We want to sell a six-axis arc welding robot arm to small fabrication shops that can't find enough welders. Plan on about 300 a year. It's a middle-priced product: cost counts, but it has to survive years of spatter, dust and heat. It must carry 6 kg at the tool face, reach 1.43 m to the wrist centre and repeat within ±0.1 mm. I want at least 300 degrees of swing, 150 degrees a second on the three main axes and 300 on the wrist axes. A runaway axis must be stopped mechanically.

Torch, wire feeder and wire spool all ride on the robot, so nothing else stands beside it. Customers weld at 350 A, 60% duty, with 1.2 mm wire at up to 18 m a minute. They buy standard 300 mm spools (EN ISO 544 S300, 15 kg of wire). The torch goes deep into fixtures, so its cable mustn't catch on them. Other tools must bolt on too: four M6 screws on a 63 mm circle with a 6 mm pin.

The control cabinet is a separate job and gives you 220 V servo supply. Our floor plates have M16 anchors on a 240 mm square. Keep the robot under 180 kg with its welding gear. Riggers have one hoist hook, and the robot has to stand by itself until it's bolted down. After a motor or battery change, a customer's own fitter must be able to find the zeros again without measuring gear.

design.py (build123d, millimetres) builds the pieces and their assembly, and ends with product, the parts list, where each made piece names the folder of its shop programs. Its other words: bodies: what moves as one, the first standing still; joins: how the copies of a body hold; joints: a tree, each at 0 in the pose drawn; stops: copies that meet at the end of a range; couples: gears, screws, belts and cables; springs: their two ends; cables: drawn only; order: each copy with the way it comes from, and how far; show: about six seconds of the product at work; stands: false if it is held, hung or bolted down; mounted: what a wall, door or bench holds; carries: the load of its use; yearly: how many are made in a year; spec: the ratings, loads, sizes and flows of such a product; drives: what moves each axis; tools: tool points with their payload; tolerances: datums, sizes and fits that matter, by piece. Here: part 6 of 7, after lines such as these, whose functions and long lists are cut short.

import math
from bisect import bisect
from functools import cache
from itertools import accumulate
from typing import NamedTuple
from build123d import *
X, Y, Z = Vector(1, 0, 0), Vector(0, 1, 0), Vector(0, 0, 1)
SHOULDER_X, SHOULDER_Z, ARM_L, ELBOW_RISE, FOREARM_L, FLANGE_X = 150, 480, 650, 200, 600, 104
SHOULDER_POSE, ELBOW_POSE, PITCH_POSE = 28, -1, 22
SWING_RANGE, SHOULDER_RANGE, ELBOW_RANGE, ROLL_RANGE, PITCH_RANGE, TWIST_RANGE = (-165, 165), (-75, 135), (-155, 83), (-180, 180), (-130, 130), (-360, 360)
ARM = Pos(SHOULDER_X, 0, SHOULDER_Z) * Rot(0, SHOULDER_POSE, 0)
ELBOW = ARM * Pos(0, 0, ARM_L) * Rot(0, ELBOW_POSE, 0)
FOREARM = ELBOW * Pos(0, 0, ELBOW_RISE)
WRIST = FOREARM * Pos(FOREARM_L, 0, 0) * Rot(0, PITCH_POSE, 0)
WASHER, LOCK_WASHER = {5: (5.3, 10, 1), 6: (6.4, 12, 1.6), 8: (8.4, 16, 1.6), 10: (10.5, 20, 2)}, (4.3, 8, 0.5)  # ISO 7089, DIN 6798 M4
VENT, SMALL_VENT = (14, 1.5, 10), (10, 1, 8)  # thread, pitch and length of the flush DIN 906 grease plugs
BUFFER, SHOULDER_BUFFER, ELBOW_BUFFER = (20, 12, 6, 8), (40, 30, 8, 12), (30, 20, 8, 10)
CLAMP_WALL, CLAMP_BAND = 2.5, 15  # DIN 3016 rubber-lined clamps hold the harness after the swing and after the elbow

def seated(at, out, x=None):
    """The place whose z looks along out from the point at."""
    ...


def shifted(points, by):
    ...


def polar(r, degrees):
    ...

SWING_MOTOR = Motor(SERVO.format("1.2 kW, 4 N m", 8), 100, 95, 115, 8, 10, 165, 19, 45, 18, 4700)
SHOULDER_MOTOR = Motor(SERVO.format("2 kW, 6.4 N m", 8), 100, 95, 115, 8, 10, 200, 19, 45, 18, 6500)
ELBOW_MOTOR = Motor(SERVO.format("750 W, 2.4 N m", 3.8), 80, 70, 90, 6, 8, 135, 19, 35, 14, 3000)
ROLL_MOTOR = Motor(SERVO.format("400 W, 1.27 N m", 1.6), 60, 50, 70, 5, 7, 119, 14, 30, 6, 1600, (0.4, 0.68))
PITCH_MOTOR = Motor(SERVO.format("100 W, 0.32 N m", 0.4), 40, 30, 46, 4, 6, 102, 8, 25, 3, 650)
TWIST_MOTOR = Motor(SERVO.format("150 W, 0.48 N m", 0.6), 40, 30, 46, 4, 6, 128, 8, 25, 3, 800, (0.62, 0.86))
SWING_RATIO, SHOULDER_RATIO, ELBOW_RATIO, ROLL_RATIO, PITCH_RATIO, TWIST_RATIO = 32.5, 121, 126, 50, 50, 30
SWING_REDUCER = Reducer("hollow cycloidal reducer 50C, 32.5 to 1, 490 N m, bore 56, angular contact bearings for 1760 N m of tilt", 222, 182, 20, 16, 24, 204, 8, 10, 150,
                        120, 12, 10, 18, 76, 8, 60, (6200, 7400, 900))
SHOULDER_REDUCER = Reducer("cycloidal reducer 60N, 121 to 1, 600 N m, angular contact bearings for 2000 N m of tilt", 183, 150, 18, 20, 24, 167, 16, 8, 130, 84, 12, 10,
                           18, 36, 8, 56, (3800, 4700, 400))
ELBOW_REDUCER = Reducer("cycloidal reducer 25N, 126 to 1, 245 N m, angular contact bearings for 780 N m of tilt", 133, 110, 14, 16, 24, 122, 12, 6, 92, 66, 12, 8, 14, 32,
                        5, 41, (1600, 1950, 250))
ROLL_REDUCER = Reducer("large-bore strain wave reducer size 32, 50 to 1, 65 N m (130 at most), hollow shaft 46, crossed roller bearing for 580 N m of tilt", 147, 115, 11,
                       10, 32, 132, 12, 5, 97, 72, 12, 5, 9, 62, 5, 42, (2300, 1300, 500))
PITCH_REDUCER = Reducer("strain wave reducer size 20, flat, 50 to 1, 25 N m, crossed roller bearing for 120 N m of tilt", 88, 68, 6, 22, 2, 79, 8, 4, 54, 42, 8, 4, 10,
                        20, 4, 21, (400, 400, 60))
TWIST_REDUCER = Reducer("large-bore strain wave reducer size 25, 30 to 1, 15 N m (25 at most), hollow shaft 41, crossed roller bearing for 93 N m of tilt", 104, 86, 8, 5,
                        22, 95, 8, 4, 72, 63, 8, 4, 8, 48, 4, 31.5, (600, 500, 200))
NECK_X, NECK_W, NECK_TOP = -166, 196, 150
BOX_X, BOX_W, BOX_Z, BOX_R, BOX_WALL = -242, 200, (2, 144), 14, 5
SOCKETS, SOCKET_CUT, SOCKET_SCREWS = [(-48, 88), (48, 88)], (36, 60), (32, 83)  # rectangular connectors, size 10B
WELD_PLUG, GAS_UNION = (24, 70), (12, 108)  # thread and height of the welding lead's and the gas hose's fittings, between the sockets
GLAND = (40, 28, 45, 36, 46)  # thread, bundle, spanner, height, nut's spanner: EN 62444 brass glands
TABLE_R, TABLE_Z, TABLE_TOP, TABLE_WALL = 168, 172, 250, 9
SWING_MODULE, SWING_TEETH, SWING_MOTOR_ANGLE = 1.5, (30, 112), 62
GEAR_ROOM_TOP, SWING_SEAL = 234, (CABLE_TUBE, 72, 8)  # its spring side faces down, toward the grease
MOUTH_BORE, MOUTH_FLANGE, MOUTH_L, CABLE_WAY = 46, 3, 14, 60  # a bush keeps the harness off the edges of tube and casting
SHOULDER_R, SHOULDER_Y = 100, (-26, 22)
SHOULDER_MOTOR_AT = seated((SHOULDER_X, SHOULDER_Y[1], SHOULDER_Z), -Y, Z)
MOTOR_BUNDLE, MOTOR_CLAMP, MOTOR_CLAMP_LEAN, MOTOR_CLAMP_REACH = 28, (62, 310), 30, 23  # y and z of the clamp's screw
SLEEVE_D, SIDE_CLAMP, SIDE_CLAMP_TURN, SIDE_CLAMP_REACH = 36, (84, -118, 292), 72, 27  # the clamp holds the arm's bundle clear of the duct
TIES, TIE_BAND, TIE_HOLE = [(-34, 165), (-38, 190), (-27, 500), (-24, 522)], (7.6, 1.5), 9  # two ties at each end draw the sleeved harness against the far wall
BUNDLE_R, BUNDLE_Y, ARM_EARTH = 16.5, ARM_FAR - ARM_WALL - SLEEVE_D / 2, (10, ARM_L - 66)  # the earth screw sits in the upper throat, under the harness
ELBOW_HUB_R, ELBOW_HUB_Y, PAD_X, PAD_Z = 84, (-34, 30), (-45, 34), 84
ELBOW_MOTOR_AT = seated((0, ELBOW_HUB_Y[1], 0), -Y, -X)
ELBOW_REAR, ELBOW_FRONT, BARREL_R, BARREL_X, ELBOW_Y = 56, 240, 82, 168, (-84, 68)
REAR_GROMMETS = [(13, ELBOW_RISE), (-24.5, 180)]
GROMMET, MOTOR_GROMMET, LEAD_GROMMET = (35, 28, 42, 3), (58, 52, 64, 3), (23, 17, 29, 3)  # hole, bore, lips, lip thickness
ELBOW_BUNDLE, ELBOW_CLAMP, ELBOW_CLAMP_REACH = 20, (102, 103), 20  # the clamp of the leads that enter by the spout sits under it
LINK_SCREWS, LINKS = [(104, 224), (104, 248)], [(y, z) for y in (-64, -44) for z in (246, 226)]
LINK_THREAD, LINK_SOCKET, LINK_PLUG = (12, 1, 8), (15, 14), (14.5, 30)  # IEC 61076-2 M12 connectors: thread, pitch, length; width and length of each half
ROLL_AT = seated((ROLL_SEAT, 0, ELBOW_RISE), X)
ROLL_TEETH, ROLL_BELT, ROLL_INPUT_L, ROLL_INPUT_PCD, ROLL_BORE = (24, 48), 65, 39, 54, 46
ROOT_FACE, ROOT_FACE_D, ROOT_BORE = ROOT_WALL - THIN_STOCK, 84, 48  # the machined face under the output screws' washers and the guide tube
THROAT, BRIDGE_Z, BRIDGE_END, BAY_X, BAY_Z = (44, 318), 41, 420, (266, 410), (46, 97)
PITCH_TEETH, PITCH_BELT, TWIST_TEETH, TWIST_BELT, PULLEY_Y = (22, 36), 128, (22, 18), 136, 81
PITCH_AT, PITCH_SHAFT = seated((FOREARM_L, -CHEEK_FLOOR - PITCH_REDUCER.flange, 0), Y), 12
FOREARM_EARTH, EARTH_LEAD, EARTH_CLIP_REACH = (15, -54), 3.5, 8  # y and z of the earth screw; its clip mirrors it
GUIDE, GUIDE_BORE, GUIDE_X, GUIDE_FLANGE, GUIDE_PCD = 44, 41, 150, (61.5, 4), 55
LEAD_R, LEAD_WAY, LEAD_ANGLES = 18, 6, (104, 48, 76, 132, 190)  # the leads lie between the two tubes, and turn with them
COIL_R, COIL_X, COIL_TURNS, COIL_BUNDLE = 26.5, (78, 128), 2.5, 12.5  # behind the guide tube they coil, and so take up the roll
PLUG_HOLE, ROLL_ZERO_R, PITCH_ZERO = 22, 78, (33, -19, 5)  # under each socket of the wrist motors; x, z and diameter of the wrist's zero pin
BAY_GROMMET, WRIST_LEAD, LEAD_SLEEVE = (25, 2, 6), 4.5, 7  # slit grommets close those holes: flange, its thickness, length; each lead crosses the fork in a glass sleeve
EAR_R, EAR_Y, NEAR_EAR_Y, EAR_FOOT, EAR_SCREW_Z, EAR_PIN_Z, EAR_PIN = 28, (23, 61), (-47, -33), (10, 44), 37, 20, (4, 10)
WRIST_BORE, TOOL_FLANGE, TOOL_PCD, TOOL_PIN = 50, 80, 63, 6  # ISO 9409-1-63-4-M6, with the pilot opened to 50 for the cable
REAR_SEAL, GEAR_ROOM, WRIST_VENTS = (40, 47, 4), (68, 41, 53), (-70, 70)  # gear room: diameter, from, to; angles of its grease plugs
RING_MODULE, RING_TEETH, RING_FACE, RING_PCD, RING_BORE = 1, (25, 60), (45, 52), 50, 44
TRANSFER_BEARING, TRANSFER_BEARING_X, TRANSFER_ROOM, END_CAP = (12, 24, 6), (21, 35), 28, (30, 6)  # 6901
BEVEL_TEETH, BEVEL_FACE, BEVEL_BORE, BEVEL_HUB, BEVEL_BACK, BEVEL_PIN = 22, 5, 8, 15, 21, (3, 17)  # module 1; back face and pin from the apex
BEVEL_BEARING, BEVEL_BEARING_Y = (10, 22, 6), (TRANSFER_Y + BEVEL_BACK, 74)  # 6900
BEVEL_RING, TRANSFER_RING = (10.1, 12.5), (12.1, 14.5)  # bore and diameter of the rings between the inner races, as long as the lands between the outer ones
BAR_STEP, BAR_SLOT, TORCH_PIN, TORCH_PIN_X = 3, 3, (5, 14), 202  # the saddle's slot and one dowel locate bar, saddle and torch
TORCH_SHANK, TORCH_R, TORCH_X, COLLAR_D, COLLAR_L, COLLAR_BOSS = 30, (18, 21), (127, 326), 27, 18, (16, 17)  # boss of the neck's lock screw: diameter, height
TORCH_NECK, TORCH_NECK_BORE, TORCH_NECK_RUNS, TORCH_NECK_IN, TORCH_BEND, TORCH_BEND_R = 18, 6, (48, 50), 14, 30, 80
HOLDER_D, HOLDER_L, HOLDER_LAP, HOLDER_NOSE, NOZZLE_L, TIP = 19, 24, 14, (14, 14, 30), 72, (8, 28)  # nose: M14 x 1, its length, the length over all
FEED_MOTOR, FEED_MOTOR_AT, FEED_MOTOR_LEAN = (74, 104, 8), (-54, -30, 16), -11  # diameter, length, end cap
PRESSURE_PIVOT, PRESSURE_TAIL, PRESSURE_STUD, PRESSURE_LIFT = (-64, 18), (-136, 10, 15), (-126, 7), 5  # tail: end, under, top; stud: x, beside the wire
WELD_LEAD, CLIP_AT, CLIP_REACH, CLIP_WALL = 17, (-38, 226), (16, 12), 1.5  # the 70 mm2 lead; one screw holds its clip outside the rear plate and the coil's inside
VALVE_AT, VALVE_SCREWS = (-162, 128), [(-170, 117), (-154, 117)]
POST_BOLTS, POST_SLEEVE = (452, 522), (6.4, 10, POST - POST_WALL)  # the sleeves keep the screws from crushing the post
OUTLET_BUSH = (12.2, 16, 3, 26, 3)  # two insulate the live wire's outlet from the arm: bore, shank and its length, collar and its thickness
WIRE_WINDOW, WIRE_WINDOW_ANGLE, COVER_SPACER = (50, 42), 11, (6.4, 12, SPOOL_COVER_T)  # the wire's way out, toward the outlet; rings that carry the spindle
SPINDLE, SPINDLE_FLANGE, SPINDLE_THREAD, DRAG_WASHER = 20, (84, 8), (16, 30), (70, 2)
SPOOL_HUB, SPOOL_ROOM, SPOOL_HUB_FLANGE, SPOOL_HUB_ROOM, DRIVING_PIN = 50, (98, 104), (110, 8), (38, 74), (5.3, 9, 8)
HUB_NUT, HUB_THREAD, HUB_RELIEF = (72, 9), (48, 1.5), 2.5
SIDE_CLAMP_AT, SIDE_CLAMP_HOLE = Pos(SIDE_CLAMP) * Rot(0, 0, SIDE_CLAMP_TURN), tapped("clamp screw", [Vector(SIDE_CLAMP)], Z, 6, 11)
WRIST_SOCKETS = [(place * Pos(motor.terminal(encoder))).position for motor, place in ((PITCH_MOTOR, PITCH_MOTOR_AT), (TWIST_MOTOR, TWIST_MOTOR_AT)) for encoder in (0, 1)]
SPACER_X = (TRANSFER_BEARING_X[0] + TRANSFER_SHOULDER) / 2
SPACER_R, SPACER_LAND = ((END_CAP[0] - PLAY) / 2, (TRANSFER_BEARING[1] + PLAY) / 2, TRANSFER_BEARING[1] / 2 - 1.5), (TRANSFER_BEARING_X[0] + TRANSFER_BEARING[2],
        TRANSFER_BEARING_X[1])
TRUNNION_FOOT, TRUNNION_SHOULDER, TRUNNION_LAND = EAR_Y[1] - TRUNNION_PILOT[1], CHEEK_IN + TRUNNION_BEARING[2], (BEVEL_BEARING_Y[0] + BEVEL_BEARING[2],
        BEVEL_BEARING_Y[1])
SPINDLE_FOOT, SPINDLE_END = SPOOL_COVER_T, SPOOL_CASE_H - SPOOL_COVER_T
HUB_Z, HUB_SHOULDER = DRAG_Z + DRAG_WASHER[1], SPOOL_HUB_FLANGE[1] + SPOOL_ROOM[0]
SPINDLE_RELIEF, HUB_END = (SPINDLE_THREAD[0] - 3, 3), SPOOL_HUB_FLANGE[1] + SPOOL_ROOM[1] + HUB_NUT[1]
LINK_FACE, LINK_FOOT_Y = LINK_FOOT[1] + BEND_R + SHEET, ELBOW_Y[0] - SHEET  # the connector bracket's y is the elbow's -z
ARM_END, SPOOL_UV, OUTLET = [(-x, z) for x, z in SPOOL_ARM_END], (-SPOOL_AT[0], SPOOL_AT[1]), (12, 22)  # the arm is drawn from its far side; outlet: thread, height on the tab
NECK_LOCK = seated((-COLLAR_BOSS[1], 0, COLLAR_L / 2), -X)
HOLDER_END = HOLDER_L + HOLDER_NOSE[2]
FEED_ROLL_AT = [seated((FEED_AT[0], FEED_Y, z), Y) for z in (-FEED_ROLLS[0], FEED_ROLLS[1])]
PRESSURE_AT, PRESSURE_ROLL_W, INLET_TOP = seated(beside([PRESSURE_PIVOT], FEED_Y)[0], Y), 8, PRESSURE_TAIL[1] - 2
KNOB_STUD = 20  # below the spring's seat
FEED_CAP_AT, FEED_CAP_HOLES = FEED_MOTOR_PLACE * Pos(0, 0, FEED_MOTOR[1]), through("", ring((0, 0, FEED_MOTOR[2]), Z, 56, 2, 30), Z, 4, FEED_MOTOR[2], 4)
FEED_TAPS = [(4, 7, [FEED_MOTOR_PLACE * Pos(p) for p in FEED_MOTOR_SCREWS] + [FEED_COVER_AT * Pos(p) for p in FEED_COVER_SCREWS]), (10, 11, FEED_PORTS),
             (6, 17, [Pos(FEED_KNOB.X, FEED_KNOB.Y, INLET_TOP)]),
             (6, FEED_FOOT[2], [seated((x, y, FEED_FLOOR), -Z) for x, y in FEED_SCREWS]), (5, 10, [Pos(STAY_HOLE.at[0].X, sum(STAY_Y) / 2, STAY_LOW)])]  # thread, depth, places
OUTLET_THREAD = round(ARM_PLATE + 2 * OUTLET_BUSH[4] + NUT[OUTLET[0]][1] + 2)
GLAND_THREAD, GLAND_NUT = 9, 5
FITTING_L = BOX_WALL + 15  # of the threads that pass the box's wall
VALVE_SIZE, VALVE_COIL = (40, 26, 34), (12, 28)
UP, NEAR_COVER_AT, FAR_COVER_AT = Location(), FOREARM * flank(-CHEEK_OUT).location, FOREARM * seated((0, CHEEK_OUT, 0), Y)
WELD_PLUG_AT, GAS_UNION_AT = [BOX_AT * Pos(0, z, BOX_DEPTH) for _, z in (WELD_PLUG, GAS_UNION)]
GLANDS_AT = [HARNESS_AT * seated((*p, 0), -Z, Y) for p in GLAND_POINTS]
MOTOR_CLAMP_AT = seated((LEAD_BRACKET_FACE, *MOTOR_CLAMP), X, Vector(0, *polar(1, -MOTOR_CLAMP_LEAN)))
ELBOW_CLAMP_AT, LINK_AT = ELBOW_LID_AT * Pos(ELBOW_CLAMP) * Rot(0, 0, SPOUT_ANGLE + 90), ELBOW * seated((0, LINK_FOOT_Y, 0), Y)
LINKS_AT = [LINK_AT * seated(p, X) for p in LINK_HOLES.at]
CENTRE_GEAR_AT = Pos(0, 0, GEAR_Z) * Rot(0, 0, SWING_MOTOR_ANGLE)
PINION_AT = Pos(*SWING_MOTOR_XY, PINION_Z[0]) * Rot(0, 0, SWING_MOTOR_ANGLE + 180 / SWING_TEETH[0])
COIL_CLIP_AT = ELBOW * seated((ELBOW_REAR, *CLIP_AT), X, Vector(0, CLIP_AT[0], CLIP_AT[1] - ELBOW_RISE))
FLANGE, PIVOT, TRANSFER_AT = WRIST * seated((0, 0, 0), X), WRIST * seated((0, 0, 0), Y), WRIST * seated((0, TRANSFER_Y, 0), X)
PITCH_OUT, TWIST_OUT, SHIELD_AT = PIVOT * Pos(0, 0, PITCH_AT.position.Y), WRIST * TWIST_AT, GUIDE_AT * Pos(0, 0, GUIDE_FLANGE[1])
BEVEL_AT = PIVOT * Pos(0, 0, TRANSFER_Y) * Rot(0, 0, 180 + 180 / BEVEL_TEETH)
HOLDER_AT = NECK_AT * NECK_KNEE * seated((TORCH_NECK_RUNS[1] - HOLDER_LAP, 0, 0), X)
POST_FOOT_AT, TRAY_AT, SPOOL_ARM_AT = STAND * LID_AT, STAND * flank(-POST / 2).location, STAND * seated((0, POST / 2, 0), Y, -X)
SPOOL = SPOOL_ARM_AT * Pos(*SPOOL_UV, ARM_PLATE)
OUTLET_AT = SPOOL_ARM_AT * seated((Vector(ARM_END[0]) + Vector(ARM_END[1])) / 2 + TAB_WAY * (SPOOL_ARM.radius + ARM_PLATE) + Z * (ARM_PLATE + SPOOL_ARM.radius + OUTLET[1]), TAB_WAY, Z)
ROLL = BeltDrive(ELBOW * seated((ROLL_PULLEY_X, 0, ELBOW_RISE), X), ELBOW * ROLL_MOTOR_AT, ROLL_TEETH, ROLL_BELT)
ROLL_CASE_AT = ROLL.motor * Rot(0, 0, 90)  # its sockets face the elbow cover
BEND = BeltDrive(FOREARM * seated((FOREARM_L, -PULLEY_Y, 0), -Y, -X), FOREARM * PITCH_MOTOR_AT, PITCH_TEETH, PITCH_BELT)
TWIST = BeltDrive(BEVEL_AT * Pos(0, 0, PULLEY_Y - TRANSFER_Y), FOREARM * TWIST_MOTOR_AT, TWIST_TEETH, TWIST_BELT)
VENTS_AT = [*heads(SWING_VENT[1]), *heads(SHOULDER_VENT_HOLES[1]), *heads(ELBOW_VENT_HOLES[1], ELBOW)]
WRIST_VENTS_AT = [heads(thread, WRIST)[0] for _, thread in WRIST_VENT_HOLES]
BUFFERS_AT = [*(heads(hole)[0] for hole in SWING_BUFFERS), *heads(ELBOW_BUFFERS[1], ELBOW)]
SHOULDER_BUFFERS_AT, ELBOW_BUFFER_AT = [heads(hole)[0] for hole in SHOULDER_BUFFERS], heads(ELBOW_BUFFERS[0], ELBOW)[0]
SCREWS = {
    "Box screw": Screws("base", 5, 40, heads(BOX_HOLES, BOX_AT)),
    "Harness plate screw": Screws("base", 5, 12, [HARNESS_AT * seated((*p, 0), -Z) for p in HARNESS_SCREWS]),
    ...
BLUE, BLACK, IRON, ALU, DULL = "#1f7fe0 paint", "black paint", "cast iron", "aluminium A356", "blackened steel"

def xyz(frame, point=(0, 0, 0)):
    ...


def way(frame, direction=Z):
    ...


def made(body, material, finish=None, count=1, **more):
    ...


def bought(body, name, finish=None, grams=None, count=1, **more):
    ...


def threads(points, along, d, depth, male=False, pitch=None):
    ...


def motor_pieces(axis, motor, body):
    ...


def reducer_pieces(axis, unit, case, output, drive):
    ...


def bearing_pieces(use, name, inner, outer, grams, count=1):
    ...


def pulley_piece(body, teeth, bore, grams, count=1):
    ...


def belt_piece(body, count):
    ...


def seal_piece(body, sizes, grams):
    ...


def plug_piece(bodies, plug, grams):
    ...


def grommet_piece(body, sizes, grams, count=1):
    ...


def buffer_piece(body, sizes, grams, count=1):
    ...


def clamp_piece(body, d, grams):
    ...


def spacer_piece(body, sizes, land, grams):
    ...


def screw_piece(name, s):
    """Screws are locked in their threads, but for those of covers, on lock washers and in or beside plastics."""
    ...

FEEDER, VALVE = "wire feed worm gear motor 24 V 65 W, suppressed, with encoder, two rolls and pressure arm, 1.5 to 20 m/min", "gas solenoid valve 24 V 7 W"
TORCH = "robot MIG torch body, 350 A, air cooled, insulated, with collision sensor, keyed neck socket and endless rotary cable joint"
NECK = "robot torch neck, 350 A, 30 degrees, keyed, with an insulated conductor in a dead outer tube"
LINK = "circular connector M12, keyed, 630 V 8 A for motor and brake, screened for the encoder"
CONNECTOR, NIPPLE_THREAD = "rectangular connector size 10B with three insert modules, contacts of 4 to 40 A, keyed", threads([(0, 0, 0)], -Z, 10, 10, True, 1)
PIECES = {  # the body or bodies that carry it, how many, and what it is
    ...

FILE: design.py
    "Buffer": buffer_piece(["base", "base", "elbow"], BUFFER, 9, 3), "Shoulder buffer": buffer_piece("turntable", SHOULDER_BUFFER, 70, 2),
    "Elbow buffer": buffer_piece("elbow", ELBOW_BUFFER, 32),
    "Earth lock washer": bought(["base", "turntable", "elbow", "forearm", "lower arm"], "serrated lock washer DIN 6798 M4", "zinc steel", 0.15, 5),
    **reducer_pieces("Swing", SWING_REDUCER, "turntable", "base", "centre gear"), **motor_pieces("Swing", SWING_MOTOR, "turntable"),
    "Centre gear": made("centre gear", "alloy steel 42CrMo4", "steel"), "Swing pinion": made("swing rotor", "alloy steel 42CrMo4", "steel"),
    "Swing seal": seal_piece("turntable", SWING_SEAL, 25), "Mouth bush": made("turntable", "acetal (POM)", "black plastic"),
    "Turntable": made("turntable", "ductile iron", BLUE), "Top cover": made("turntable", ALU, BLUE), "Side cover": made("turntable", ALU, BLUE),
    "Lead bracket": made("turntable", "mild steel S235", BLACK), "Motor lead clamp": clamp_piece("turntable", MOTOR_BUNDLE, 20),
    "Side harness clamp": clamp_piece("turntable", SLEEVE_D, 26),
    **reducer_pieces("Shoulder", SHOULDER_REDUCER, "turntable", "lower arm", "shoulder rotor"), **motor_pieces("Shoulder", SHOULDER_MOTOR, "turntable"),
    "Lower arm": made("lower arm", ALU, BLUE), "Grease plug": bought(["lower arm", "lower arm", "turntable"], "screw plug DIN 908 M10 x 1", DULL, 7, 3,
            threads=threads([(0, 0, 0)], -Z, 10, 8, True, 1)),
    "Shoulder washer": bought("lower arm", "ISO7089 M10", BLUE, count=SHOULDER_REDUCER.out_count),
    "Elbow washer": bought("lower arm", "ISO7089 M8", BLUE, count=ELBOW_REDUCER.out_count),
    "Harness tie": bought("lower arm", "cable tie 7.6 x 200, nylon, 540 N", "black plastic", 3, len(TIES), material="PA6", flexible=True),
    **reducer_pieces("Elbow", ELBOW_REDUCER, "elbow", "lower arm", "elbow rotor"), **motor_pieces("Elbow", ELBOW_MOTOR, "elbow"),
    "Elbow housing": made("elbow", ALU, BLUE), "Elbow cover": made("elbow", ALU, BLUE), "Elbow rear plate": made("elbow", "mild steel S235", BLUE),
    "Elbow harness clamp": clamp_piece("elbow", ELBOW_BUNDLE, 12), "Connector bracket": made("elbow", "mild steel S235", "zinc steel"),
    "Wrist lead socket": bought("elbow", LINK + ", panel socket", "steel", 14, len(LINKS),
                                threads=[t for z, male in ((0, True), (LINK_SOCKET[1], False)) for t in threads([(0, 0, z)], -Z, *LINK_THREAD[::2], male, LINK_THREAD[1])]),
    "Wrist lead plug": bought("elbow", LINK + ", cable plug", "black plastic", 14, len(LINKS), threads=threads([(0, 0, 0)], -Z, *LINK_THREAD[::2], True, LINK_THREAD[1])),
    "Grommet": grommet_piece("elbow", GROMMET, 8, 2), "Motor grommet": grommet_piece("elbow", MOTOR_GROMMET, 12),
    **reducer_pieces("Roll", ROLL_REDUCER, "elbow", "forearm", "roll input"), **motor_pieces("Roll", ROLL_MOTOR, "elbow"),
    "Roll motor plate": made("elbow", "mild steel S235", "zinc steel"),
    "Roll motor pulley": pulley_piece("roll rotor", ROLL_TEETH[0], ROLL_MOTOR.shaft, 40), "Roll belt": belt_piece("elbow", ROLL_BELT),
    "Roll pulley": bought("roll input", f"timing pulley HTD 5M, {ROLL_TEETH[1]} teeth, 12 wide, bore {ROLL_BORE} with six bolt holes", "aluminium", 110),
    "Forearm": made("forearm", ALU, BLUE), "Near cheek cover": made("forearm", ALU, BLUE), "Far cheek cover": made("forearm", ALU, BLUE),
    "Roll washer": bought("forearm", "ISO7089 M5", count=ROLL_REDUCER.out_count),
    "Bay grommet": bought("forearm", f"slit push-in grommet for a {PLUG_HOLE} mm hole and a {WRIST_LEAD} mm lead", "black rubber", 4, len(WRIST_SOCKETS), material="silicone"),
    "Zero hole plug": bought("forearm", f"push-in blanking plug for a {PITCH_ZERO[2]} mm hole", "black rubber", 0.2, material="silicone"),
    "Guide tube": made("forearm", "acetal (POM)", "black plastic"), "Shield tube": made("forearm", "acetal (POM)", "black plastic"),
    **reducer_pieces("Pitch", PITCH_REDUCER, "forearm", "wrist", "pitch input"), **motor_pieces("Pitch", PITCH_MOTOR, "forearm"),
    **motor_pieces("Twist", TWIST_MOTOR, "forearm"),
    "Wrist motor plate": made("forearm", "mild steel S235", "zinc steel", 2),
    "Wrist motor pulley": pulley_piece(["pitch rotor", "twist rotor"], PITCH_TEETH[0], PITCH_MOTOR.shaft, 35, 2),
    "Pitch pulley": pulley_piece("pitch input", PITCH_TEETH[1], PITCH_SHAFT, 95), "Pitch belt": belt_piece("forearm", PITCH_BELT),
    "Twist pulley": pulley_piece("bevel shaft", TWIST_TEETH[1], BEVEL_BEARING[0], 22), "Twist belt": belt_piece("forearm", TWIST_BELT),
    "Wrist housing": made("wrist", ALU, BLUE), "Wrist ear": made("wrist", "aluminium 7075-T6", BLUE),
    "Ear pin": bought("wrist", "ISO2338 {}x{}".format(*EAR_PIN), count=2),
    "Trunnion": made("wrist", "steel C45", "steel"), **bearing_pieces("Trunnion", "thin section ball bearing 6810-2RS, 50 x 65 x 7", "wrist", "forearm", 26),
    "Bevel shaft": made("bevel shaft", "alloy steel 42CrMo4", "steel"),
    **bearing_pieces("Bevel", "deep groove ball bearing 6900-2RS C3, 10 x 22 x 6", "bevel shaft", "wrist", 5, 2),
    "Mitre gear": bought(["bevel shaft", "transfer shaft"], f"mitre gear, module 1, {BEVEL_TEETH} teeth, hardened and ground, bore {BEVEL_BORE}", "steel", 22, 2),
    "Gear pin": bought(["bevel shaft", "transfer shaft"], f"ISO2338 {BEVEL_PIN[0]}x{BEVEL_HUB - 1}", count=2),
    "Transfer shaft": made("transfer shaft", "alloy steel 42CrMo4", "steel"),
    **bearing_pieces("Transfer", "deep groove ball bearing 6901-2RS C3, 12 x 24 x 6", "transfer shaft", "wrist", 5, 2),
    "Bearing spacer": made("wrist", "steel C45", "steel"),
    "Bevel spacer ring": spacer_piece("bevel shaft", BEVEL_RING, TRUNNION_LAND, 1.5), "Transfer spacer ring": spacer_piece("transfer shaft", TRANSFER_RING, SPACER_LAND, 3),
    "End cap seal": bought("wrist", "end cap seal {} x {}".format(*END_CAP), "black rubber", 5, material="rubber NBR"), "Rear seal": seal_piece("wrist", REAR_SEAL, 8),
    **reducer_pieces("Twist", TWIST_REDUCER, "wrist", "flange", "ring gear"), "Wrist plug": plug_piece(["wrist"] * len(WRIST_VENTS_AT), SMALL_VENT, 3.9),
    "Bearing cap": made("wrist", "aluminium 6061-T6", BLACK), "Ring gear": made("ring gear", "alloy steel 42CrMo4", "steel"), "Tool flange": made("flange", "steel C45", DULL),
    "Tool pin": bought("flange", f"ISO2338 {TOOL_PIN}x{2 * TOOL_PIN}"),
    "Cable bush": made("flange", "acetal (POM)", "black plastic"), "Torch mount": made("flange", "aluminium 6061-T6", "aluminium"),
    "Torch bar": made("flange", "aluminium 6061-T6", "aluminium"),
    "Torch saddle": made("flange", "aluminium 6061-T6", "aluminium"), "Torch clamp cap": made("flange", "aluminium 6061-T6", "aluminium"),
    "Torch pin": bought("flange", "ISO2338 {}x{}".format(*TORCH_PIN)), "Torch body": bought("flange", TORCH, "black plastic", 750),
    "Neck collar": bought("flange", TORCH, "copper", 50, threads=threads([NECK_LOCK.position], X, 6, COLLAR_BOSS[1] - TORCH_NECK / 2)),
    "Swan neck": bought("flange", NECK, BLACK, 200),
    "Tip holder": bought("flange", NECK, "copper", 60, threads=threads([(0, 0, HOLDER_L)], Z, *HOLDER_NOSE[:2], True, 1) + threads([(0, 0, HOLDER_END)], -Z, 6, 8)),
    "Contact tip": bought("flange", "contact tip M6 for 1.2 mm wire", "copper", 12, threads=threads([(0, 0, 0)], -Z, 6, 6, True)),
    "Gas nozzle": bought("flange", "gas nozzle 19 x 72, insulated, M14 x 1", "dark grey paint", 60, threads=threads([(0, 0, 0)], Z, *HOLDER_NOSE[:2], pitch=1)),
    "Feeder bracket": made("elbow", "mild steel S235", BLACK), "Feeder insulator": made("elbow", "phenolic laminate", "black plastic"),
    "Feeder stay": made("elbow", "acetal (POM)", "black plastic"),
    "Feeder frame": bought("elbow", FEEDER, "aluminium", 1100,
                           threads=[t for d, depth, places in FEED_TAPS for p in places
                                    for t in threads([p.position], -Plane(p).z_dir, d, depth, pitch=1 if d == 10 else None)]),
    "Feeder motor": bought("elbow", FEEDER, BLACK, 1500, threads=threads(shifted(FEED_CAP_HOLES.at, Z * (FEED_MOTOR[1] - FEED_MOTOR[2])), -Z, 4, 10)),
    "Feeder motor cap": bought("elbow", FEEDER, "aluminium", 80), "Feeder gear cover": bought("elbow", "gearbox cover of the wire drive", "black plastic", 50),
    "Earth lead clip": bought("forearm", f"P-clip, cable clamp for {EARTH_LEAD} mm, rubber lined", "black plastic", 1),
    "Cable clip": bought("elbow", f"P-clip, cable clamp for {WELD_LEAD} mm, rubber lined", "black plastic", 4), "Clip nut": bought("elbow", "ISO4032 M4"),
    "Coil clip": bought("elbow", f"P-clip, cable clamp for {COIL_BUNDLE} mm, rubber lined", "black plastic", 3),
    "Bracket washer": bought("elbow", "ISO7089 M6", count=4), "Feeder washer": bought("elbow", "ISO7089 M6", count=4),
    "Feed roll": bought("feed roll", FEEDER, "steel", 200), "Pressure roll": bought("pressure roll", FEEDER, "steel", 35),
    "Pressure arm": bought("pressure arm", FEEDER, "steel", 50),
    "Pressure spring": bought("elbow", "compression spring 1.4 x 11, 5 active coils, free length 23", "steel", 3),
    "Pressure knob": bought("elbow", FEEDER, "black plastic", 20, threads=threads([(0, 0, -KNOB_STUD)], Z, 6, KNOB_STUD, True)),
    "Feeder outlet": bought("elbow", "torch connector with current lug and gas port, M10 x 1", "brass", 160, threads=NIPPLE_THREAD),
    "Feeder inlet": bought("elbow", "wire inlet nipple M10 x 1", "copper", 20, threads=NIPPLE_THREAD),
    "Gas valve": bought("elbow", VALVE, "brass", 160, threads=threads([(x - VALVE_AT[0], -VALVE_SIZE[1] / 2, z - VALVE_AT[1]) for x, z in VALVE_SCREWS], Y, 4, 8)),
    "Gas valve coil": bought("elbow", VALVE, "black plastic", 70),
    "Post foot": made("turntable", "mild steel S235", BLACK), "Spool post": made("turntable", "mild steel S235", BLACK),
    "Spool tray": made("turntable", "mild steel S235", BLACK), "Spool arm": made("turntable", "mild steel S235", BLACK),

    "Wire outlet": bought("turntable", "wire conduit bulkhead fitting M12", "copper", 30, threads=threads([(0, 0, 0)], -Z, OUTLET[0], OUTLET_THREAD, True)),
    "Outlet bush": bought("turntable", "insulating shoulder bush {} x {} x {}, collar {} x {}".format(*OUTLET_BUSH), "black plastic", 2, 2, material="PA6"),
    "Outlet nut": bought("turntable", f"ISO4035 M{OUTLET[0]}"),
    "Spool cover": made("turntable", "PETG", "clear", 2), "Cover spacer": bought("turntable", "spacer ring {} x {} x {}".format(*COVER_SPACER), "zinc steel", 1.3, 4),
    "Post sleeve": bought("turntable", "steel spacer sleeve {} x {} x {}".format(*POST_SLEEVE), "zinc steel", 12, 2),
    "Spool spindle": made("turntable", "aluminium 6061-T6", "aluminium", threads=threads([(0, 0, SPINDLE_END)], -Z, *SPINDLE_THREAD, True, 2)),
    "Spool hub": made("spool hub", "acetal (POM)", "black plastic", threads=threads([(0, 0, HUB_END)], -Z, HUB_THREAD[0], HUB_END - HUB_SHOULDER, True, HUB_THREAD[1])),
    "Driving sleeve": bought("spool hub", "steel spacer sleeve {} x {} x {}".format(*DRIVING_PIN), "zinc steel", 2.6),
    "Hub nut": made("spool hub", "acetal (POM)", "black plastic", threads=threads([(0, 0, 0)], Z, HUB_THREAD[0], HUB_NUT[1], pitch=HUB_THREAD[1])),
    "Drag washer": bought("turntable", "friction washer 20.5 x 70 x 2", "dark grey plastic", 12),
    "Drag spring": bought("turntable", "compression spring 2.5 x 28, 3 active coils, free length 28", "steel", 15),
    "Spring seat": bought("turntable", "ISO7089 M20"), "Drag nut washer": bought("turntable", "ISO7089 M16"),
    "Drag nut": bought("turntable", f"ISO7040 M{SPINDLE_THREAD[0]}"),
    "Cover knob": bought("turntable", "star knob 50 with M8 x 16 stud", "black plastic", 35, threads=threads([(0, 0, 0)], -Z, 8, 16, True)),
    **{name: screw_piece(name, s) for name, s in SCREWS.items()}}


def copies(*names):
    """All copies of the named pieces; a name that ends in a number is one copy."""
    return [copy for name in names for copy in ([f"{name}-{k + 1}" for k in range(PIECES[name][1])] if name in PIECES else [name])]


def hinge(name, on, moves, place, limits=None, pose=0, **more):
    return {"name": name, "type": "hinge", "on": on, "moves": moves, "at": xyz(place), "axis": way(place), **({"range": [a - pose for a in limits]} if limits else {}),
            **more}


def spin(name, on, place):
    return hinge(name, on, name, place)


LEVEL, PRESSURE_RANGE = seated((0, 0, 0), Y), round(math.degrees(PRESSURE_LIFT / (PRESSURE_PIVOT[0] - PRESSURE_TAIL[0])), 1)
JOINTS = [
    hinge("swing", "base", "turntable", Pos(0, 0, TABLE_Z), SWING_RANGE),
    hinge("shoulder", "turntable", "lower arm", ARM * Pos(0, SHOULDER_Y[0], 0) * LEVEL, SHOULDER_RANGE, SHOULDER_POSE),
    hinge("elbow", "lower arm", "elbow", ELBOW * Pos(0, ELBOW_HUB_Y[0], 0) * LEVEL, ELBOW_RANGE, ELBOW_POSE),
    hinge("roll", "elbow", "forearm", ELBOW * ROLL_AT, ROLL_RANGE),
    hinge("pitch", "forearm", "wrist", PIVOT, PITCH_RANGE, PITCH_POSE),
    hinge("twist", "wrist", "flange", TWIST_OUT, TWIST_RANGE),
    spin("centre gear", "turntable", CENTRE_GEAR_AT), spin("swing rotor", "turntable", PINION_AT),
    spin("shoulder rotor", "turntable", Pos(SHOULDER_MOTOR_AT.position) * LEVEL), spin("elbow rotor", "elbow", ELBOW * Pos(ELBOW_MOTOR_AT.position) * LEVEL),
    spin("roll input", "elbow", ROLL.large), spin("roll rotor", "elbow", ROLL.rotor), spin("pitch input", "forearm", BEND.large),
    spin("pitch rotor", "forearm", BEND.rotor),
    spin("ring gear", "wrist", FLANGE * Pos(0, 0, RING_FACE[1])), spin("transfer shaft", "wrist", TRANSFER_AT * Pos(0, 0, SPACER_X)), spin("bevel shaft", "wrist", BEVEL_AT * Pos(0, 0, BEVEL_BACK)),
    spin("twist rotor", "forearm", TWIST.rotor),
    hinge("feed", "elbow", "feed roll", FOREARM * FEED_ROLL_AT[0]), hinge("pressure arm", "elbow", "pressure arm", FOREARM * PRESSURE_AT, (0, PRESSURE_RANGE)),
    spin("pressure roll", "pressure arm", FOREARM * FEED_ROLL_AT[1]),
    hinge("spool", "turntable", "spool hub", SPOOL * Pos(0, 0, HUB_Z), holds_by=["Drag washer-1", "Spool hub-1"])]


def reduced(follows, axis, ratio):
    return {"follows": follows, "drive": axis.lower(), "ratio": ratio, "between": copies(f"{axis} reducer input", f"{axis} reducer output"), "unit": True}


COUPLES = [
    reduced("centre gear", "Swing", -SWING_RATIO), {"follows": "swing rotor", "drive": "centre gear", "ratio": -SWING_TEETH[1] / SWING_TEETH[0],
            "between": copies("Swing pinion", "Centre gear")},
    reduced("shoulder rotor", "Shoulder", SHOULDER_RATIO), reduced("elbow rotor", "Elbow", -ELBOW_RATIO),
    reduced("roll input", "Roll", -ROLL_RATIO), {"follows": "roll rotor", "drive": "roll input", "between": copies("Roll motor pulley", "Roll pulley"),
            "belt": "Roll belt-1"},
    reduced("pitch input", "Pitch", PITCH_RATIO), {"follows": "pitch rotor", "drive": "pitch input", "between": copies("Wrist motor pulley-1", "Pitch pulley"),
            "belt": "Pitch belt-1"},
    reduced("ring gear", "Twist", -TWIST_RATIO),
    {"follows": "transfer shaft", "drive": "ring gear", "ratio": -RING_TEETH[1] / RING_TEETH[0], "between": copies("Transfer shaft", "Ring gear")},
    {"follows": "bevel shaft", "drive": "transfer shaft", "ratio": -1, "between": copies("Mitre gear")},
    {"follows": "twist rotor", "drive": "bevel shaft", "between": copies("Wrist motor pulley-2", "Twist pulley"), "belt": "Twist belt-1"},
    {"follows": "pressure roll", "drive": "feed", "between": copies("Pressure roll", "Feed roll"), "friction": True}]  # the rolls pinch the wire between them


def drive(axis, rated, peak, speed, **more):
    return {"joint": axis.lower(), "by": copies(f"{axis} motor", f"{axis} rotor"), "rated": rated, "peak": peak, "speed": speed, "brake": True, **more}


def put(names, frame, direction, travel):
    return {"put": copies(*([names] if isinstance(names, str) else names)), "from": way(frame, direction), "travel": travel}


def drive_in(name, travel=0):
    """Screws of one use go in along their own axis."""
    return put(name, SCREWS[name].places[0], Z, SCREWS[name].length + travel + 5)


def screwed(name, places, *numbers):
    """Copies with a thread of their own go in along it, one by one."""
    return [put(f"{name}-{k}", places[k - 1], Z, 15) for k in numbers or range(1, len(places) + 1)]


def group(name, first, *steps):
    return {"group": name, "steps": [{"put": copies(*([first] if isinstance(first, str) else first))}, *steps]}


def unit(axis):
    return [f"{axis} reducer {part}" for part in ("case", "output", "input")]


def motor(axis):
    return [f"{axis} motor", f"{axis} rotor"]


def rings(use, k=1):
    return [f"{use} bearing {side} ring-{k}" for side in ("inner", "outer")]


def wound(name):
    return {"put": copies(name), "in_place": "wound"}  # an endless belt is slipped over its pulleys, and its motor then drawn back in the slots


def dowelled(axis, frame, out, *steps):
    """A reducer takes its dowel on the bench, while an anvil still reaches the back of its output."""
    return group(f"{axis.lower()} reducer", unit(axis), put(f"{axis} dowel", frame, out, 15), *steps)


# The fixed faces of the grease rooms, at reducer cases, reducer outputs and motor flanges, are closed with flange sealant
ORDER = [
    dowelled("Swing", UP, -Z, put("Centre gear", UP, Z, 30), drive_in("Centre gear screw", 10)),
    group("turntable", "Turntable", put("Mouth bush", UP, -Z, 90), put("Swing seal", UP, -Z, 80), put("@swing reducer", UP, -Z, 60), drive_in("Swing case screw"),
          put("Stop pin", UP, -Z, 55), *screwed("Shoulder buffer", SHOULDER_BUFFERS_AT)),
    group("pedestal", "Base", *screwed("Buffer", BUFFERS_AT, 1, 2), put("@turntable", UP, Z, 50), drive_in("Swing output screw", 100),
          put("Cable tube ring", UP, -Z, 120), put("Cable tube", UP, -Z, 260), drive_in("Cable tube screw", 110)),
    {"put": ["@pedestal"]}, {"put": copies("Side harness clamp"), "path": [[0, 0, 3], [60, -20, 0]]}, drive_in("Side clamp screw"),
    group("lead bracket", "Lead bracket", put("Motor lead clamp", UP, X, 10), drive_in("Motor clamp screw")), put("@lead bracket", UP, Z, 50), drive_in("Lead bracket screw", 30),
    group("swing drive", motor("Swing"), put("Swing pinion", UP, -Z, 40), drive_in("Pinion set screw")), put("@swing drive", UP, Z, 70),
    drive_in("Swing motor screw", 160),
    dowelled("Shoulder", UP, -Y), put("@shoulder reducer", UP, -Y, 90), drive_in("Shoulder case screw"), put(motor("Shoulder"), UP, Y, 60), drive_in("Shoulder motor screw", 200),
    put("Lower arm", UP, -Y, 120), put("Shoulder washer", UP, -Y, 45), drive_in("Shoulder output screw", 40),
    dowelled("Roll", ELBOW, X, put("Roll pulley", ELBOW, -X, 20), drive_in("Roll pulley screw")), dowelled("Elbow", UP, -Y),
    group("roll drive", motor("Roll"), put("Roll motor plate", ELBOW, X, 40), drive_in("Roll motor screw", 90), put("Roll motor pulley", ELBOW, X, 25),
          drive_in("Roll motor set screw", 5)),
    group("elbow", "Elbow housing", put("@roll reducer", ELBOW, X, 90), drive_in("Roll case screw", 10), put("@roll drive", ELBOW, -X, 145), wound("Roll belt"),
          drive_in("Roll plate screw", 100),
          put("@elbow reducer", UP, -Y, 120), drive_in("Elbow case screw", 20), put(motor("Elbow"), UP, Y, 80), drive_in("Elbow motor screw", 130),
          *screwed("Buffer", BUFFERS_AT, 3), *screwed("Elbow buffer", [ELBOW_BUFFER_AT])),
    put("@elbow", UP, Y, 50), put("Elbow washer", UP, -Y, 40), drive_in("Elbow output screw", 30), *screwed("Outlet plug", VENTS_AT),
    put(["Grease plug-1", "Grease plug-2"], UP, -Y, 55), put("Grease plug-3", UP, Z, 50),
    group("pitch drive", motor("Pitch"), put("Wrist motor plate-1", UP, -Y, 30), drive_in("Pitch motor screw", 100), put("Wrist motor pulley-1", UP, -Y, 20),
          drive_in("Pitch motor set screw", 5)),
    group("twist drive", motor("Twist"), put("Wrist motor plate-2", UP, Y, 30), drive_in("Twist motor screw", 130), put("Wrist motor pulley-2", UP, Y, 20),
          drive_in("Twist motor set screw", 5)),
    put("Forearm", FOREARM, X, 30), put("Roll washer", FOREARM, X, 30), drive_in("Roll output screw", 30),
    put("Guide tube", FOREARM, X, 140), put("Shield tube", FOREARM, X, 190),
    drive_in("Guide tube screw", 30),
    put("Earth lock washer-4", FOREARM, X, 30), drive_in("Forearm earth screw", 25),
    put("Earth lead clip", FOREARM, X, 30), drive_in("Earth clip screw", 25),
    dowelled("Pitch", UP, Y), put("@pitch reducer", UP, -Y, 60), drive_in("Pitch case screw", 15),
    group("ear", "Wrist ear", put("Ear pin", WRIST, X, 15)), {"put": ["@ear"], "path": [[0, 7, 0], [120 * v for v in way(WRIST, X)]]},
    drive_in("Pitch output screw", 120),
    group("transfer", "Transfer shaft", put(rings("Transfer", 2), WRIST, -X, 45), put("Transfer spacer ring", WRIST, -X, 30), put("Bearing spacer", WRIST, -X, 40),
          put(rings("Transfer"), WRIST, -X, 25), put("Mitre gear-2", WRIST, -X, 20), put("Gear pin-2", TRANSFER_AT, X, 25)),
    dowelled("Twist", WRIST, X, put("Ring gear", WRIST, -X, 15), drive_in("Ring gear screw")),
    group("flange", "Tool flange", put("Tool pin", WRIST, X, 15)),
    group("wrist", "Wrist housing", put("Rear seal", WRIST, X, 60), put("@transfer", WRIST, -X, 85), drive_in("Spacer set screw"), put("End cap seal", WRIST, -X, 15),
          put("@twist reducer", WRIST, X, 60), drive_in("Twist case screw", 10), put("@flange", WRIST, X, 70), drive_in("Twist output screw", 5),
          put("Bearing cap", WRIST, X, 20), drive_in("Bearing cap screw", 5), *screwed("Wrist plug", WRIST_VENTS_AT)),
    put("@wrist", WRIST, X, 110), drive_in("Ear screw", 110),
    # Each bevel bearing is pressed on by its inner ring, with the shaft's other end backed; the outer rings slide into the trunnion
    group("bevel", "Bevel shaft", put(rings("Bevel"), UP, -Y, 20), put("Mitre gear-1", UP, -Y, 20), put("Gear pin-1", BEVEL_AT, X, 25), put("Bevel spacer ring", UP, Y, 30)),
    group("trunnion", "Trunnion", put(rings("Trunnion"), UP, -Y, 20), put("@bevel", UP, -Y, 45), put(rings("Bevel", 2), UP, Y, 25)),
    put("@trunnion", UP, Y, 45), drive_in("Trunnion screw", 15), put("Twist pulley", UP, Y, 25), drive_in("Twist pulley set screw", 15), put("Pitch pulley", UP, -Y, 25),
    drive_in("Pitch pulley set screw", 10),
    put("@pitch drive", UP, -Y, 130), wound("Pitch belt"), drive_in("Pitch plate screw", 15), put("@twist drive", UP, Y, 160), wound("Twist belt"),
    drive_in("Twist plate screw", 15), put("Bay grommet", FOREARM, -Z, 12), put("Zero hole plug", UP, Y, 30),
    put("Near cheek cover", UP, -Y, 20), drive_in("Near cheek screw", 10), put("Far cheek cover", UP, Y, 20), drive_in("Far cheek screw", 10),
    group("harness plate", "Harness plate", put("Arm cable gland", UP, X, 15), put("Arm gland nut", UP, -X, 12), put("Turntable cable gland", UP, X, 15),
          put("Turntable gland nut", UP, -X, 12), put("Lead grommet", UP, -X, 15)),
    put("Earth lock washer-5", UP, -Y, 65), drive_in("Arm earth screw", 60), {"put": copies("Harness tie"), "in_place": "tied"}, put("Earth lock washer-2", UP, Z, 40),
    drive_in("Turntable earth screw", 35),
    put("Earth lock washer-3", UP, -Y, 10), drive_in("Elbow earth screw"), put("Elbow harness clamp", UP, -Y, 20), drive_in("Elbow clamp screw"),
    group("connector bracket", "Connector bracket", *screwed("Wrist lead socket", LINKS_AT)), put("@connector bracket", UP, -Y, 60), drive_in("Connector bracket screw"),
    *[{"put": [plug], "path": [[12 * v for v in way(ELBOW, X)], [0, -70, 0]]} for plug in copies("Wrist lead plug")[::-1]],
    # The box is wired on the bench, with the harness plate slid back along the leads; the glands are tightened before it goes on
    group("box", "Connector box", put("Welding plug", UP, -X, 55), put("Welding plug nut", UP, X, 75), put("Gas union", UP, -X, 25), put("Gas union nut", UP, X, 75),
          put("Battery board", UP, X, 75), drive_in("Board screw", 65),
          put("Earth lock washer-1", UP, X, 70), drive_in("Earth screw", 65), put("Socket", UP, -X, 20), drive_in("Socket screw", 30), put("Battery lid", UP, -X, 40),
          drive_in("Battery lid screw", 30), put("@harness plate", UP, X, 30), drive_in("Harness plate screw")),
    put("@box", UP, -X, 60), drive_in("Box screw", 45), put("Plug", UP, -X, 30),
    put("Top cover", UP, Z, 30), drive_in("Top cover screw", 12), put("Side cover", UP, -Y, 20), drive_in("Side cover screw", 6), put("Elbow cover", UP, -Y, 60),
    drive_in("Elbow cover screw", 5),
    group("rear plate", "Elbow rear plate", put(["Grommet-1", "Grommet-2"], ELBOW, -X, 15), put("Motor grommet", ELBOW, -X, 15), put("Feeder stay", ELBOW, -X, 10),
          drive_in("Stay plate screw"), put("Cable clip", ELBOW, -X, 20), drive_in("Clip screw"), put("Coil clip", ELBOW, X, 15), put("Clip nut", ELBOW, X, 15)),
    put("@rear plate", ELBOW, -X, 40), drive_in("Rear plate screw"),
    group("feeder", ["Feeder frame", "Feed roll", "Pressure arm", "Pressure roll"], put("Feeder motor", FOREARM * FEED_CAP_AT, Z, 10), drive_in("Feeder motor screw", 110),
          put("Feeder motor cap", FOREARM * FEED_CAP_AT, Z, 10), drive_in("Motor cap screw"), put("Feeder gear cover", UP, -Y, 10), drive_in("Gear cover screw"),
          put("Feeder inlet", ELBOW, -X, 15), put("Pressure spring", ELBOW, Z, 15), put("Pressure knob", ELBOW, Z, 40),
          put("Feeder insulator", ELBOW, -Z, 20),
          put("Feeder washer", ELBOW, -Z, 15), drive_in("Feeder screw", 10)),
    group("bracket", "Feeder bracket", put(["Gas valve", "Gas valve coil"], ELBOW, Z, 40), drive_in("Valve screw"), put("@feeder", ELBOW, Z, 110)),
    put("@bracket", ELBOW, -X, 120), put("Bracket washer", ELBOW, Z, 240), drive_in("Bracket screw", 210), drive_in("Stay screw", 15),
    {"put": copies("Feeder outlet"), "path": [[11 * v for v in way(ELBOW, X)], [0, 90, 0]]},
    put("Cable bush", WRIST, X, 75), put("Torch mount", WRIST, X, 20), drive_in("Mount screw", 10), put("Torch bar", WRIST, Z, 20),
    group("saddle", "Torch saddle", put("Torch pin", WRIST, Z, 15)), put("@saddle", WRIST, -Z, 15), drive_in("Bar screw", 5),
    group("neck", ["Swan neck", "Tip holder"], put("Contact tip", HOLDER_AT, Z, 15), put("Gas nozzle", HOLDER_AT, Z, 75)),
    put(["Torch body", "Neck collar"], WRIST, -Z, 50), put("Torch clamp cap", WRIST, -Z, 30), drive_in("Clamp screw"), put("@neck", WRIST, X, 40), drive_in("Neck lock screw"),
    group("post", "Post foot", put("Spool post", UP, Z, 10)), put("@post", UP, Z, 20), drive_in("Post foot screw"),
    group("spool holder", "Spool arm", put("Outlet bush-1", OUTLET_AT, Z, 10), put("Outlet bush-2", OUTLET_AT, -Z, 10), put("Wire outlet", OUTLET_AT, Z, 25),
          put("Outlet nut", OUTLET_AT, -Z, 15), put("Spool cover-1", SPOOL, Z, 50),
          put("Cover spacer", SPOOL, Z, 70), put("Spool spindle", SPOOL, Z, 70), drive_in("Spindle screw"), put("Drag washer", SPOOL, Z, 130),
          group("hub", "Spool hub", put("Driving sleeve", SPOOL, Z, 115), drive_in("Spool driving screw", 110)), put("@hub", SPOOL, Z, 130), put("Spring seat", SPOOL, Z, 55), put("Drag spring", SPOOL, Z, 50),
          put("Drag nut washer", SPOOL, Z, 30), put("Drag nut", SPOOL, Z, 30),
          put("Hub nut", SPOOL, Z, 20), put("Spool cover-2", SPOOL, Z, 75), put("Cover knob", SPOOL, Z, 25)),
    put("@spool holder", SPOOL, Z, 60), put("Post sleeve", TRAY_AT, Z, 35), put("Spool tray", TRAY_AT, Z, 20), drive_in("Post screw", 25)]

PRESSED = [("Swing seal", "Turntable"), ("Stop pin", "Turntable"), ("Ear pin-1", "Wrist ear"), ("Ear pin-2", "Wrist ear"), ("Tool pin", "Tool flange"),
           ("Torch pin", "Torch saddle"), ("Gear pin-1", "Bevel shaft"), ("Gear pin-2", "Transfer shaft"), ("Trunnion bearing inner ring", "Trunnion"),
           *[(f"{axis} dowel", f"{axis} reducer output") for axis in ("Swing", "Shoulder", "Elbow", "Roll", "Pitch", "Twist")],
           *[(f"{use} bearing inner ring-{k}", f"{use} shaft") for use in ("Bevel", "Transfer") for k in (1, 2)],
           ("End cap seal", "Wrist housing"), ("Rear seal", "Wrist housing"), *[(plug, "Forearm") for plug in copies("Bay grommet", "Zero hole plug")]]


def course(body, frame, *points):
    """Points of a cable's way on one body, each (x, y, z, direction) in that link's frame."""
    return [(body, Vector(xyz(frame, p[:3])), Vector(way(frame, p[3]))) for p in points]


def strand(spine, across, up):
    """One cable of a bundle: it keeps its place beside the spine, without twist."""
    side, out = Y, []
    for (body, point, along), (_, _, before) in zip(spine, spine[:1] + spine):
        side = (side - (before + along) * (side.dot(along) / (1 + before.dot(along)))).normalized()
        out.append((body, point + side * across + along.cross(side) * up, along))
    return out


def cable(d, points, finish="black rubber"):
    return {"d": d, "finish": finish, "through": [[body, xyz(UP, point), way(UP, along)] for body, point, along in points]}


def from_socket(k, across, up, gland=None):
    """A cable starts at its contacts in the power socket (0) or the signal socket (1). To the gland across the box it passes over the welding plug."""
    crossing = [(BOX_X + 42 + across / 2, 0, WELD_PLUG[1] + 22 + up / 6, Y * (2 * k - 1))] if k == gland else []
    return course("base", UP, (BOX_X + 12, -SOCKETS[k][0] + across, SOCKETS[k][1] + up, X), *crossing)


def into_motor(body, place, motor, encoder):
    return course(body, place, (*motor.terminal(encoder), -Y))


def through_gland(k):
    return course("base", GLANDS_AT[k], (0, 0, -GLAND_THREAD, Z), (0, 0, GLAND[3], Z))


def outside(*points):
    return course("elbow", ELBOW, *points)


def in_clamp(body, place, d, reach, sense=1):
    return course(body, place, (-reach, 0, d / 2 + CLAMP_WALL, Y * sense))


BUNDLE_AT = 0.2 + BUNDLE_R - MOUTH_BORE / 2  # the arm's bundle takes the near side of the cable tube
# The service loops in the base let the connector box be drawn off by 150, with its glands shut.
ARM_SERVICE = course("base", UP, (-66, -70, 66, (0.8, -0.6, 0)), (20, -100, 58, X), (76, -52, 52, Y), (36, -4, 56, (-0.9, 0, 0.4)))
TABLE_SERVICE = course("base", UP, (-70, 68, 66, (0.8, 0.6, -0.1)), (16, 102, 54, (1, 0, -0.1)), (72, 58, 48, -Y), (36, 15, 56, (-0.9, 0, 0.45)))
WELD_SERVICE = course("base", UP, (NECK_X + 6, 0, WELD_PLUG[1], X), (-80, 34, 32, (0.7, 0.65, -0.3)), (20, 104, 12, X), (90, 40, 12, -Y), (36, -10, 30, (-0.85, 0, 0.5)))
IN_TUBE = course("base", UP, (0, BUNDLE_AT, 106, Z), (0, BUNDLE_AT, 140, Z)) + course("turntable", UP, (0, BUNDLE_AT, 244, Z))
SIDE_LOOP = (course("turntable", UP, (17, -54, 298, (0.3, -0.95, 0.1)), (40, -120, 304, (0.55, -0.8, 0.25))) + in_clamp("turntable", SIDE_CLAMP_AT, SLEEVE_D, SIDE_CLAMP_REACH, -1)
             + course("turntable", UP, (118, -157, 300, (0.85, -0.2, -0.45)), (169, -166, 294, (0.95, -0.15, 0.25)), (217, -172, 349, (0.15, -0.05, 1))))
SHOULDER_ENTRY = course("lower arm", ARM, (62, -172, -16, (-0.55, 0.05, 0.8)), (7, -145, 43, (-0.5, 0.65, 0.6)), (-12, -109, 95, (-0.25, 0.3, 0.9)))
IN_ARM = course("lower arm", ARM, *[(x, BUNDLE_Y, z, Z) for x, z in TIES])
ELBOW_EXIT = course("lower arm", ARM, (-11, -105, ARM_L - 84, (0.25, -0.35, 0.9)), (2, -134, ARM_L - 41, (0.3, -0.65, 0.7)))
ELBOW_LOOP = outside((38, -156, 28, (0.4, 0.1, 0.9)))
TO_ELBOW = IN_TUBE + SIDE_LOOP + SHOULDER_ENTRY + IN_ARM + ELBOW_EXIT
TO_SPOUT, IN_SPOUT = outside((78, -104, 106, (0.6, 0.35, 0.7))), in_clamp("elbow", ELBOW_CLAMP_AT, ELBOW_BUNDLE, ELBOW_CLAMP_REACH)
IN_ELBOW = outside((118, -80, 152, (0.3, 0.85, 0.45)))
MOTOR_SLEEVE = course("turntable", UP, (-18, 25, 288, (-0.55, 0.35, 0.75))) + in_clamp("turntable", MOTOR_CLAMP_AT, MOTOR_BUNDLE, MOTOR_CLAMP_REACH)
TO_SHOULDER = course("turntable", UP, (-35, 84, 342, (-0.1, 1, -0.05)), (-26, 146, 346, (0.35, 0.85, 0.35)))
FEEDER_LOOP = outside((12, -166, 16, (-0.2, 0, 1)), (-32, -156, 60, (-0.95, 0.1, 0.1)), (-88, -152, 32, (-1, 0, -0.1)), (-114, -152, 56, Z), (-92, -152, 86, (0.85, 0, 0.5)),
                      (14, -150, 146, (0.8, 0.2, 0.55)))
# Each joint's moving length lies between two holds: gland and clamps for the swing, side clamp and ties for the shoulder, ties and clamp for the elbow.
# The welding lead lies at the bundle's edge, where its sleeve sheds its heat. The others lie in two rows beside it, the encoders' farthest off.
LEAD_OFFSET, BUNDLE_ORDER = BUNDLE_R - WELD_LEAD / 2, (2, 3, 7, 6, 11, 4, 12, 5, 1, 10, 9, 0, 13, 8)
BUNDLE_PLACES = [polar(BUNDLE_R - 3, 60 + k * 240 / 9) for k in range(10)] + [(LEAD_OFFSET + u, v) for u, v in (polar(11.5, angle) for angle in (135, 165, 195, 225))]
SPOUT_ORDER = (12, 1, 5, 7, 3, 2, 6, 4)  # in the elbow's clamp these lie round the elbow motor's power cable
SWING_CABLE, SHOULDER_CABLE = 11, 12  # screened servo cables, 4 x 1.5 and 4 x 2.5 mm2, each with a pair of 0.5 mm2 for the brake


def in_bundle(k):
    across, up = BUNDLE_PLACES[BUNDLE_ORDER[k]]
    return up, across


def up_the_arm(k):
    """From the cable tube to the clamp in the elbow's spout, which gathers the leads that enter there."""
    gathered = polar(ELBOW_BUNDLE / 2 - 2.6, 240 - 45 * SPOUT_ORDER.index(k)) if k else (0, 0)
    return strand(TO_ELBOW + ELBOW_LOOP, *in_bundle(k)) + strand(TO_ELBOW + ELBOW_LOOP + IN_SPOUT + IN_ELBOW, *gathered)[-2:]


def from_box(k, hose=False):
    """One of the cables that go up the arm: from its socket through the gland, and round its service loop."""
    across, up = in_bundle(k)
    start = course("base", GAS_UNION_AT, (0, 0, -FITTING_L, -Z)) if hose else from_socket(k % 2, across, 2 * up, 0)
    return start + strand(through_gland(0) + ARM_SERVICE, 0.8 * across, 0.8 * up)


def in_tube(d, angle, across, up):
    """A cable's way through the turntable's gland, round its service loop and up the far side of the cable tube."""
    x, y = polar((MOUTH_BORE - d) / 2 - 0.2, angle)
    return strand(through_gland(1) + TABLE_SERVICE, across, up) + course("base", UP, (x, y, 106, Z)) + course("turntable", UP, (x, y, 250, Z))


def turntable_cable(k, d, angle, across, up, *beyond):
    return (from_socket(k, across, up + 12 * (2 * k - 1), 1) + in_tube(d, angle, across, up)
            + strand(MOTOR_SLEEVE + TO_SHOULDER * bool(beyond), -across, up) + course("turntable", UP, *beyond))


def elbow_motor_cable(encoder):
    y, (across, high) = (-4, 4)[encoder], REAR_GROMMETS[1]
    out = outside((104, -44 + y, high - 4, (-0.8, 0.6, 0.1)), (ELBOW_REAR, across + y, high, -X), (30 + y, 0, 170, (0, 0.95, -0.3)), (32 + y, 50, 140, (0.2, 0.7, -0.7)),
                  (56, 78 + y, 96, (0.5, 0.3, -0.8)), (98 + 2 * y, 100, -70, (0.15, 0, -1)), (55 + y, 110 + 20 * encoder, -186 + 18 * encoder, -X))
    return from_box(encoder) + up_the_arm(encoder) + out + into_motor("elbow", ELBOW * ELBOW_MOTOR_AT, ELBOW_MOTOR, encoder)


def roll_motor_cable(encoder):
    way_in = outside((112, -78, 134 + 6 * encoder, (0.1, 1, 0.1)))
    plug = course("elbow", ROLL_CASE_AT, (*(ROLL_MOTOR.terminal(1) + Y * 3), -Z)) if encoder else into_motor("elbow", ROLL_CASE_AT, ROLL_MOTOR, 0)
    return from_box(2 + encoder) + up_the_arm(2 + encoder)[:-1] + way_in + plug


def coiled(k):
    """One of the five leads that pass the roll: from the clip round the coil, and between guide tube and shield tube."""
    steps, (start, end) = round(4 * COIL_TURNS), COIL_X
    turns = [(start + (end - start) * n / steps, *polar(COIL_R, 90 - 90 * n), ((end - start) / steps, *polar(COIL_R * math.pi / 2, -90 * n))) for n in range(steps + 1)]
    spine = (outside((92, -44, 192, (-0.9, 0.2, 0.4))) + course("elbow", COIL_CLIP_AT, (-CLIP_REACH[1], 0, COIL_BUNDLE / 2 + CLIP_WALL, -Y))
             + course("elbow", FOREARM, *turns))
    angle = LEAD_ANGLES[k]
    last = angle + 45  # from here the lead bends into its notch
    count = math.ceil((270 - last) / 60)
    sweep_in = [(end + 5 * f, *polar(COIL_R - 2 * f, a := 270 + f * (last - 270)), (0.1, *polar(1, a - 90))) for f in (n / count for n in range(1, count + 1))]
    return (strand(spine, *polar(COIL_BUNDLE / 2 - 2.4, 72 * k)) + course("elbow", FOREARM, *sweep_in)
            + course("forearm", FOREARM, *[(x, *polar(LEAD_R, angle), X) for x in (GUIDE_X, ROOT_FACE + 2 * GUIDE_FLANGE[1])]))


def wrist_feed(k):
    """A wrist motor's lead as far as its socket on the connector bracket."""
    y, z = LINKS[k]
    rise = outside((88, y - 2 + 4 * (k % 2), z - 34, (-0.3, 0, 0.95)))
    return from_box(4 + k) + up_the_arm(4 + k) + rise + course("elbow", LINKS_AT[k], (0, 0, -LINK_THREAD[2], Z))


def under_bridge(k):
    """From the shield tube to the grommet under a wrist motor's socket."""
    x, y, _ = WRIST_SOCKETS[k]
    bend = 3.2 * LEAD_SLEEVE
    return coiled(k)[-1:] + course("forearm", FOREARM, (x - bend, y, BRIDGE_Z - BAY_GROMMET[1] - bend, X), (x, y, BRIDGE_Z - BAY_GROMMET[1], Z))


def wrist_motor_cable(k):
    """From its plug on the connector bracket back to the coil, through the roll and up into its motor."""
    (y, z), end = LINKS[k], LINK_FACE + LINK_SOCKET[1] + LINK_PLUG[1]
    side = y / 2 - 28 - 5 * (k % 2)  # clear of the roll belt
    return outside((end, y, z, X), (end + 20, side, z - 20, -Z), (end, side, z - 40, -X)) + coiled(k) + under_bridge(k)[1:] + course("forearm", FOREARM, (*WRIST_SOCKETS[k], Z))


def earth_tag(body, place, along):
    return course(body, place, (0, 0, LOCK_WASHER[2] + 4, along))
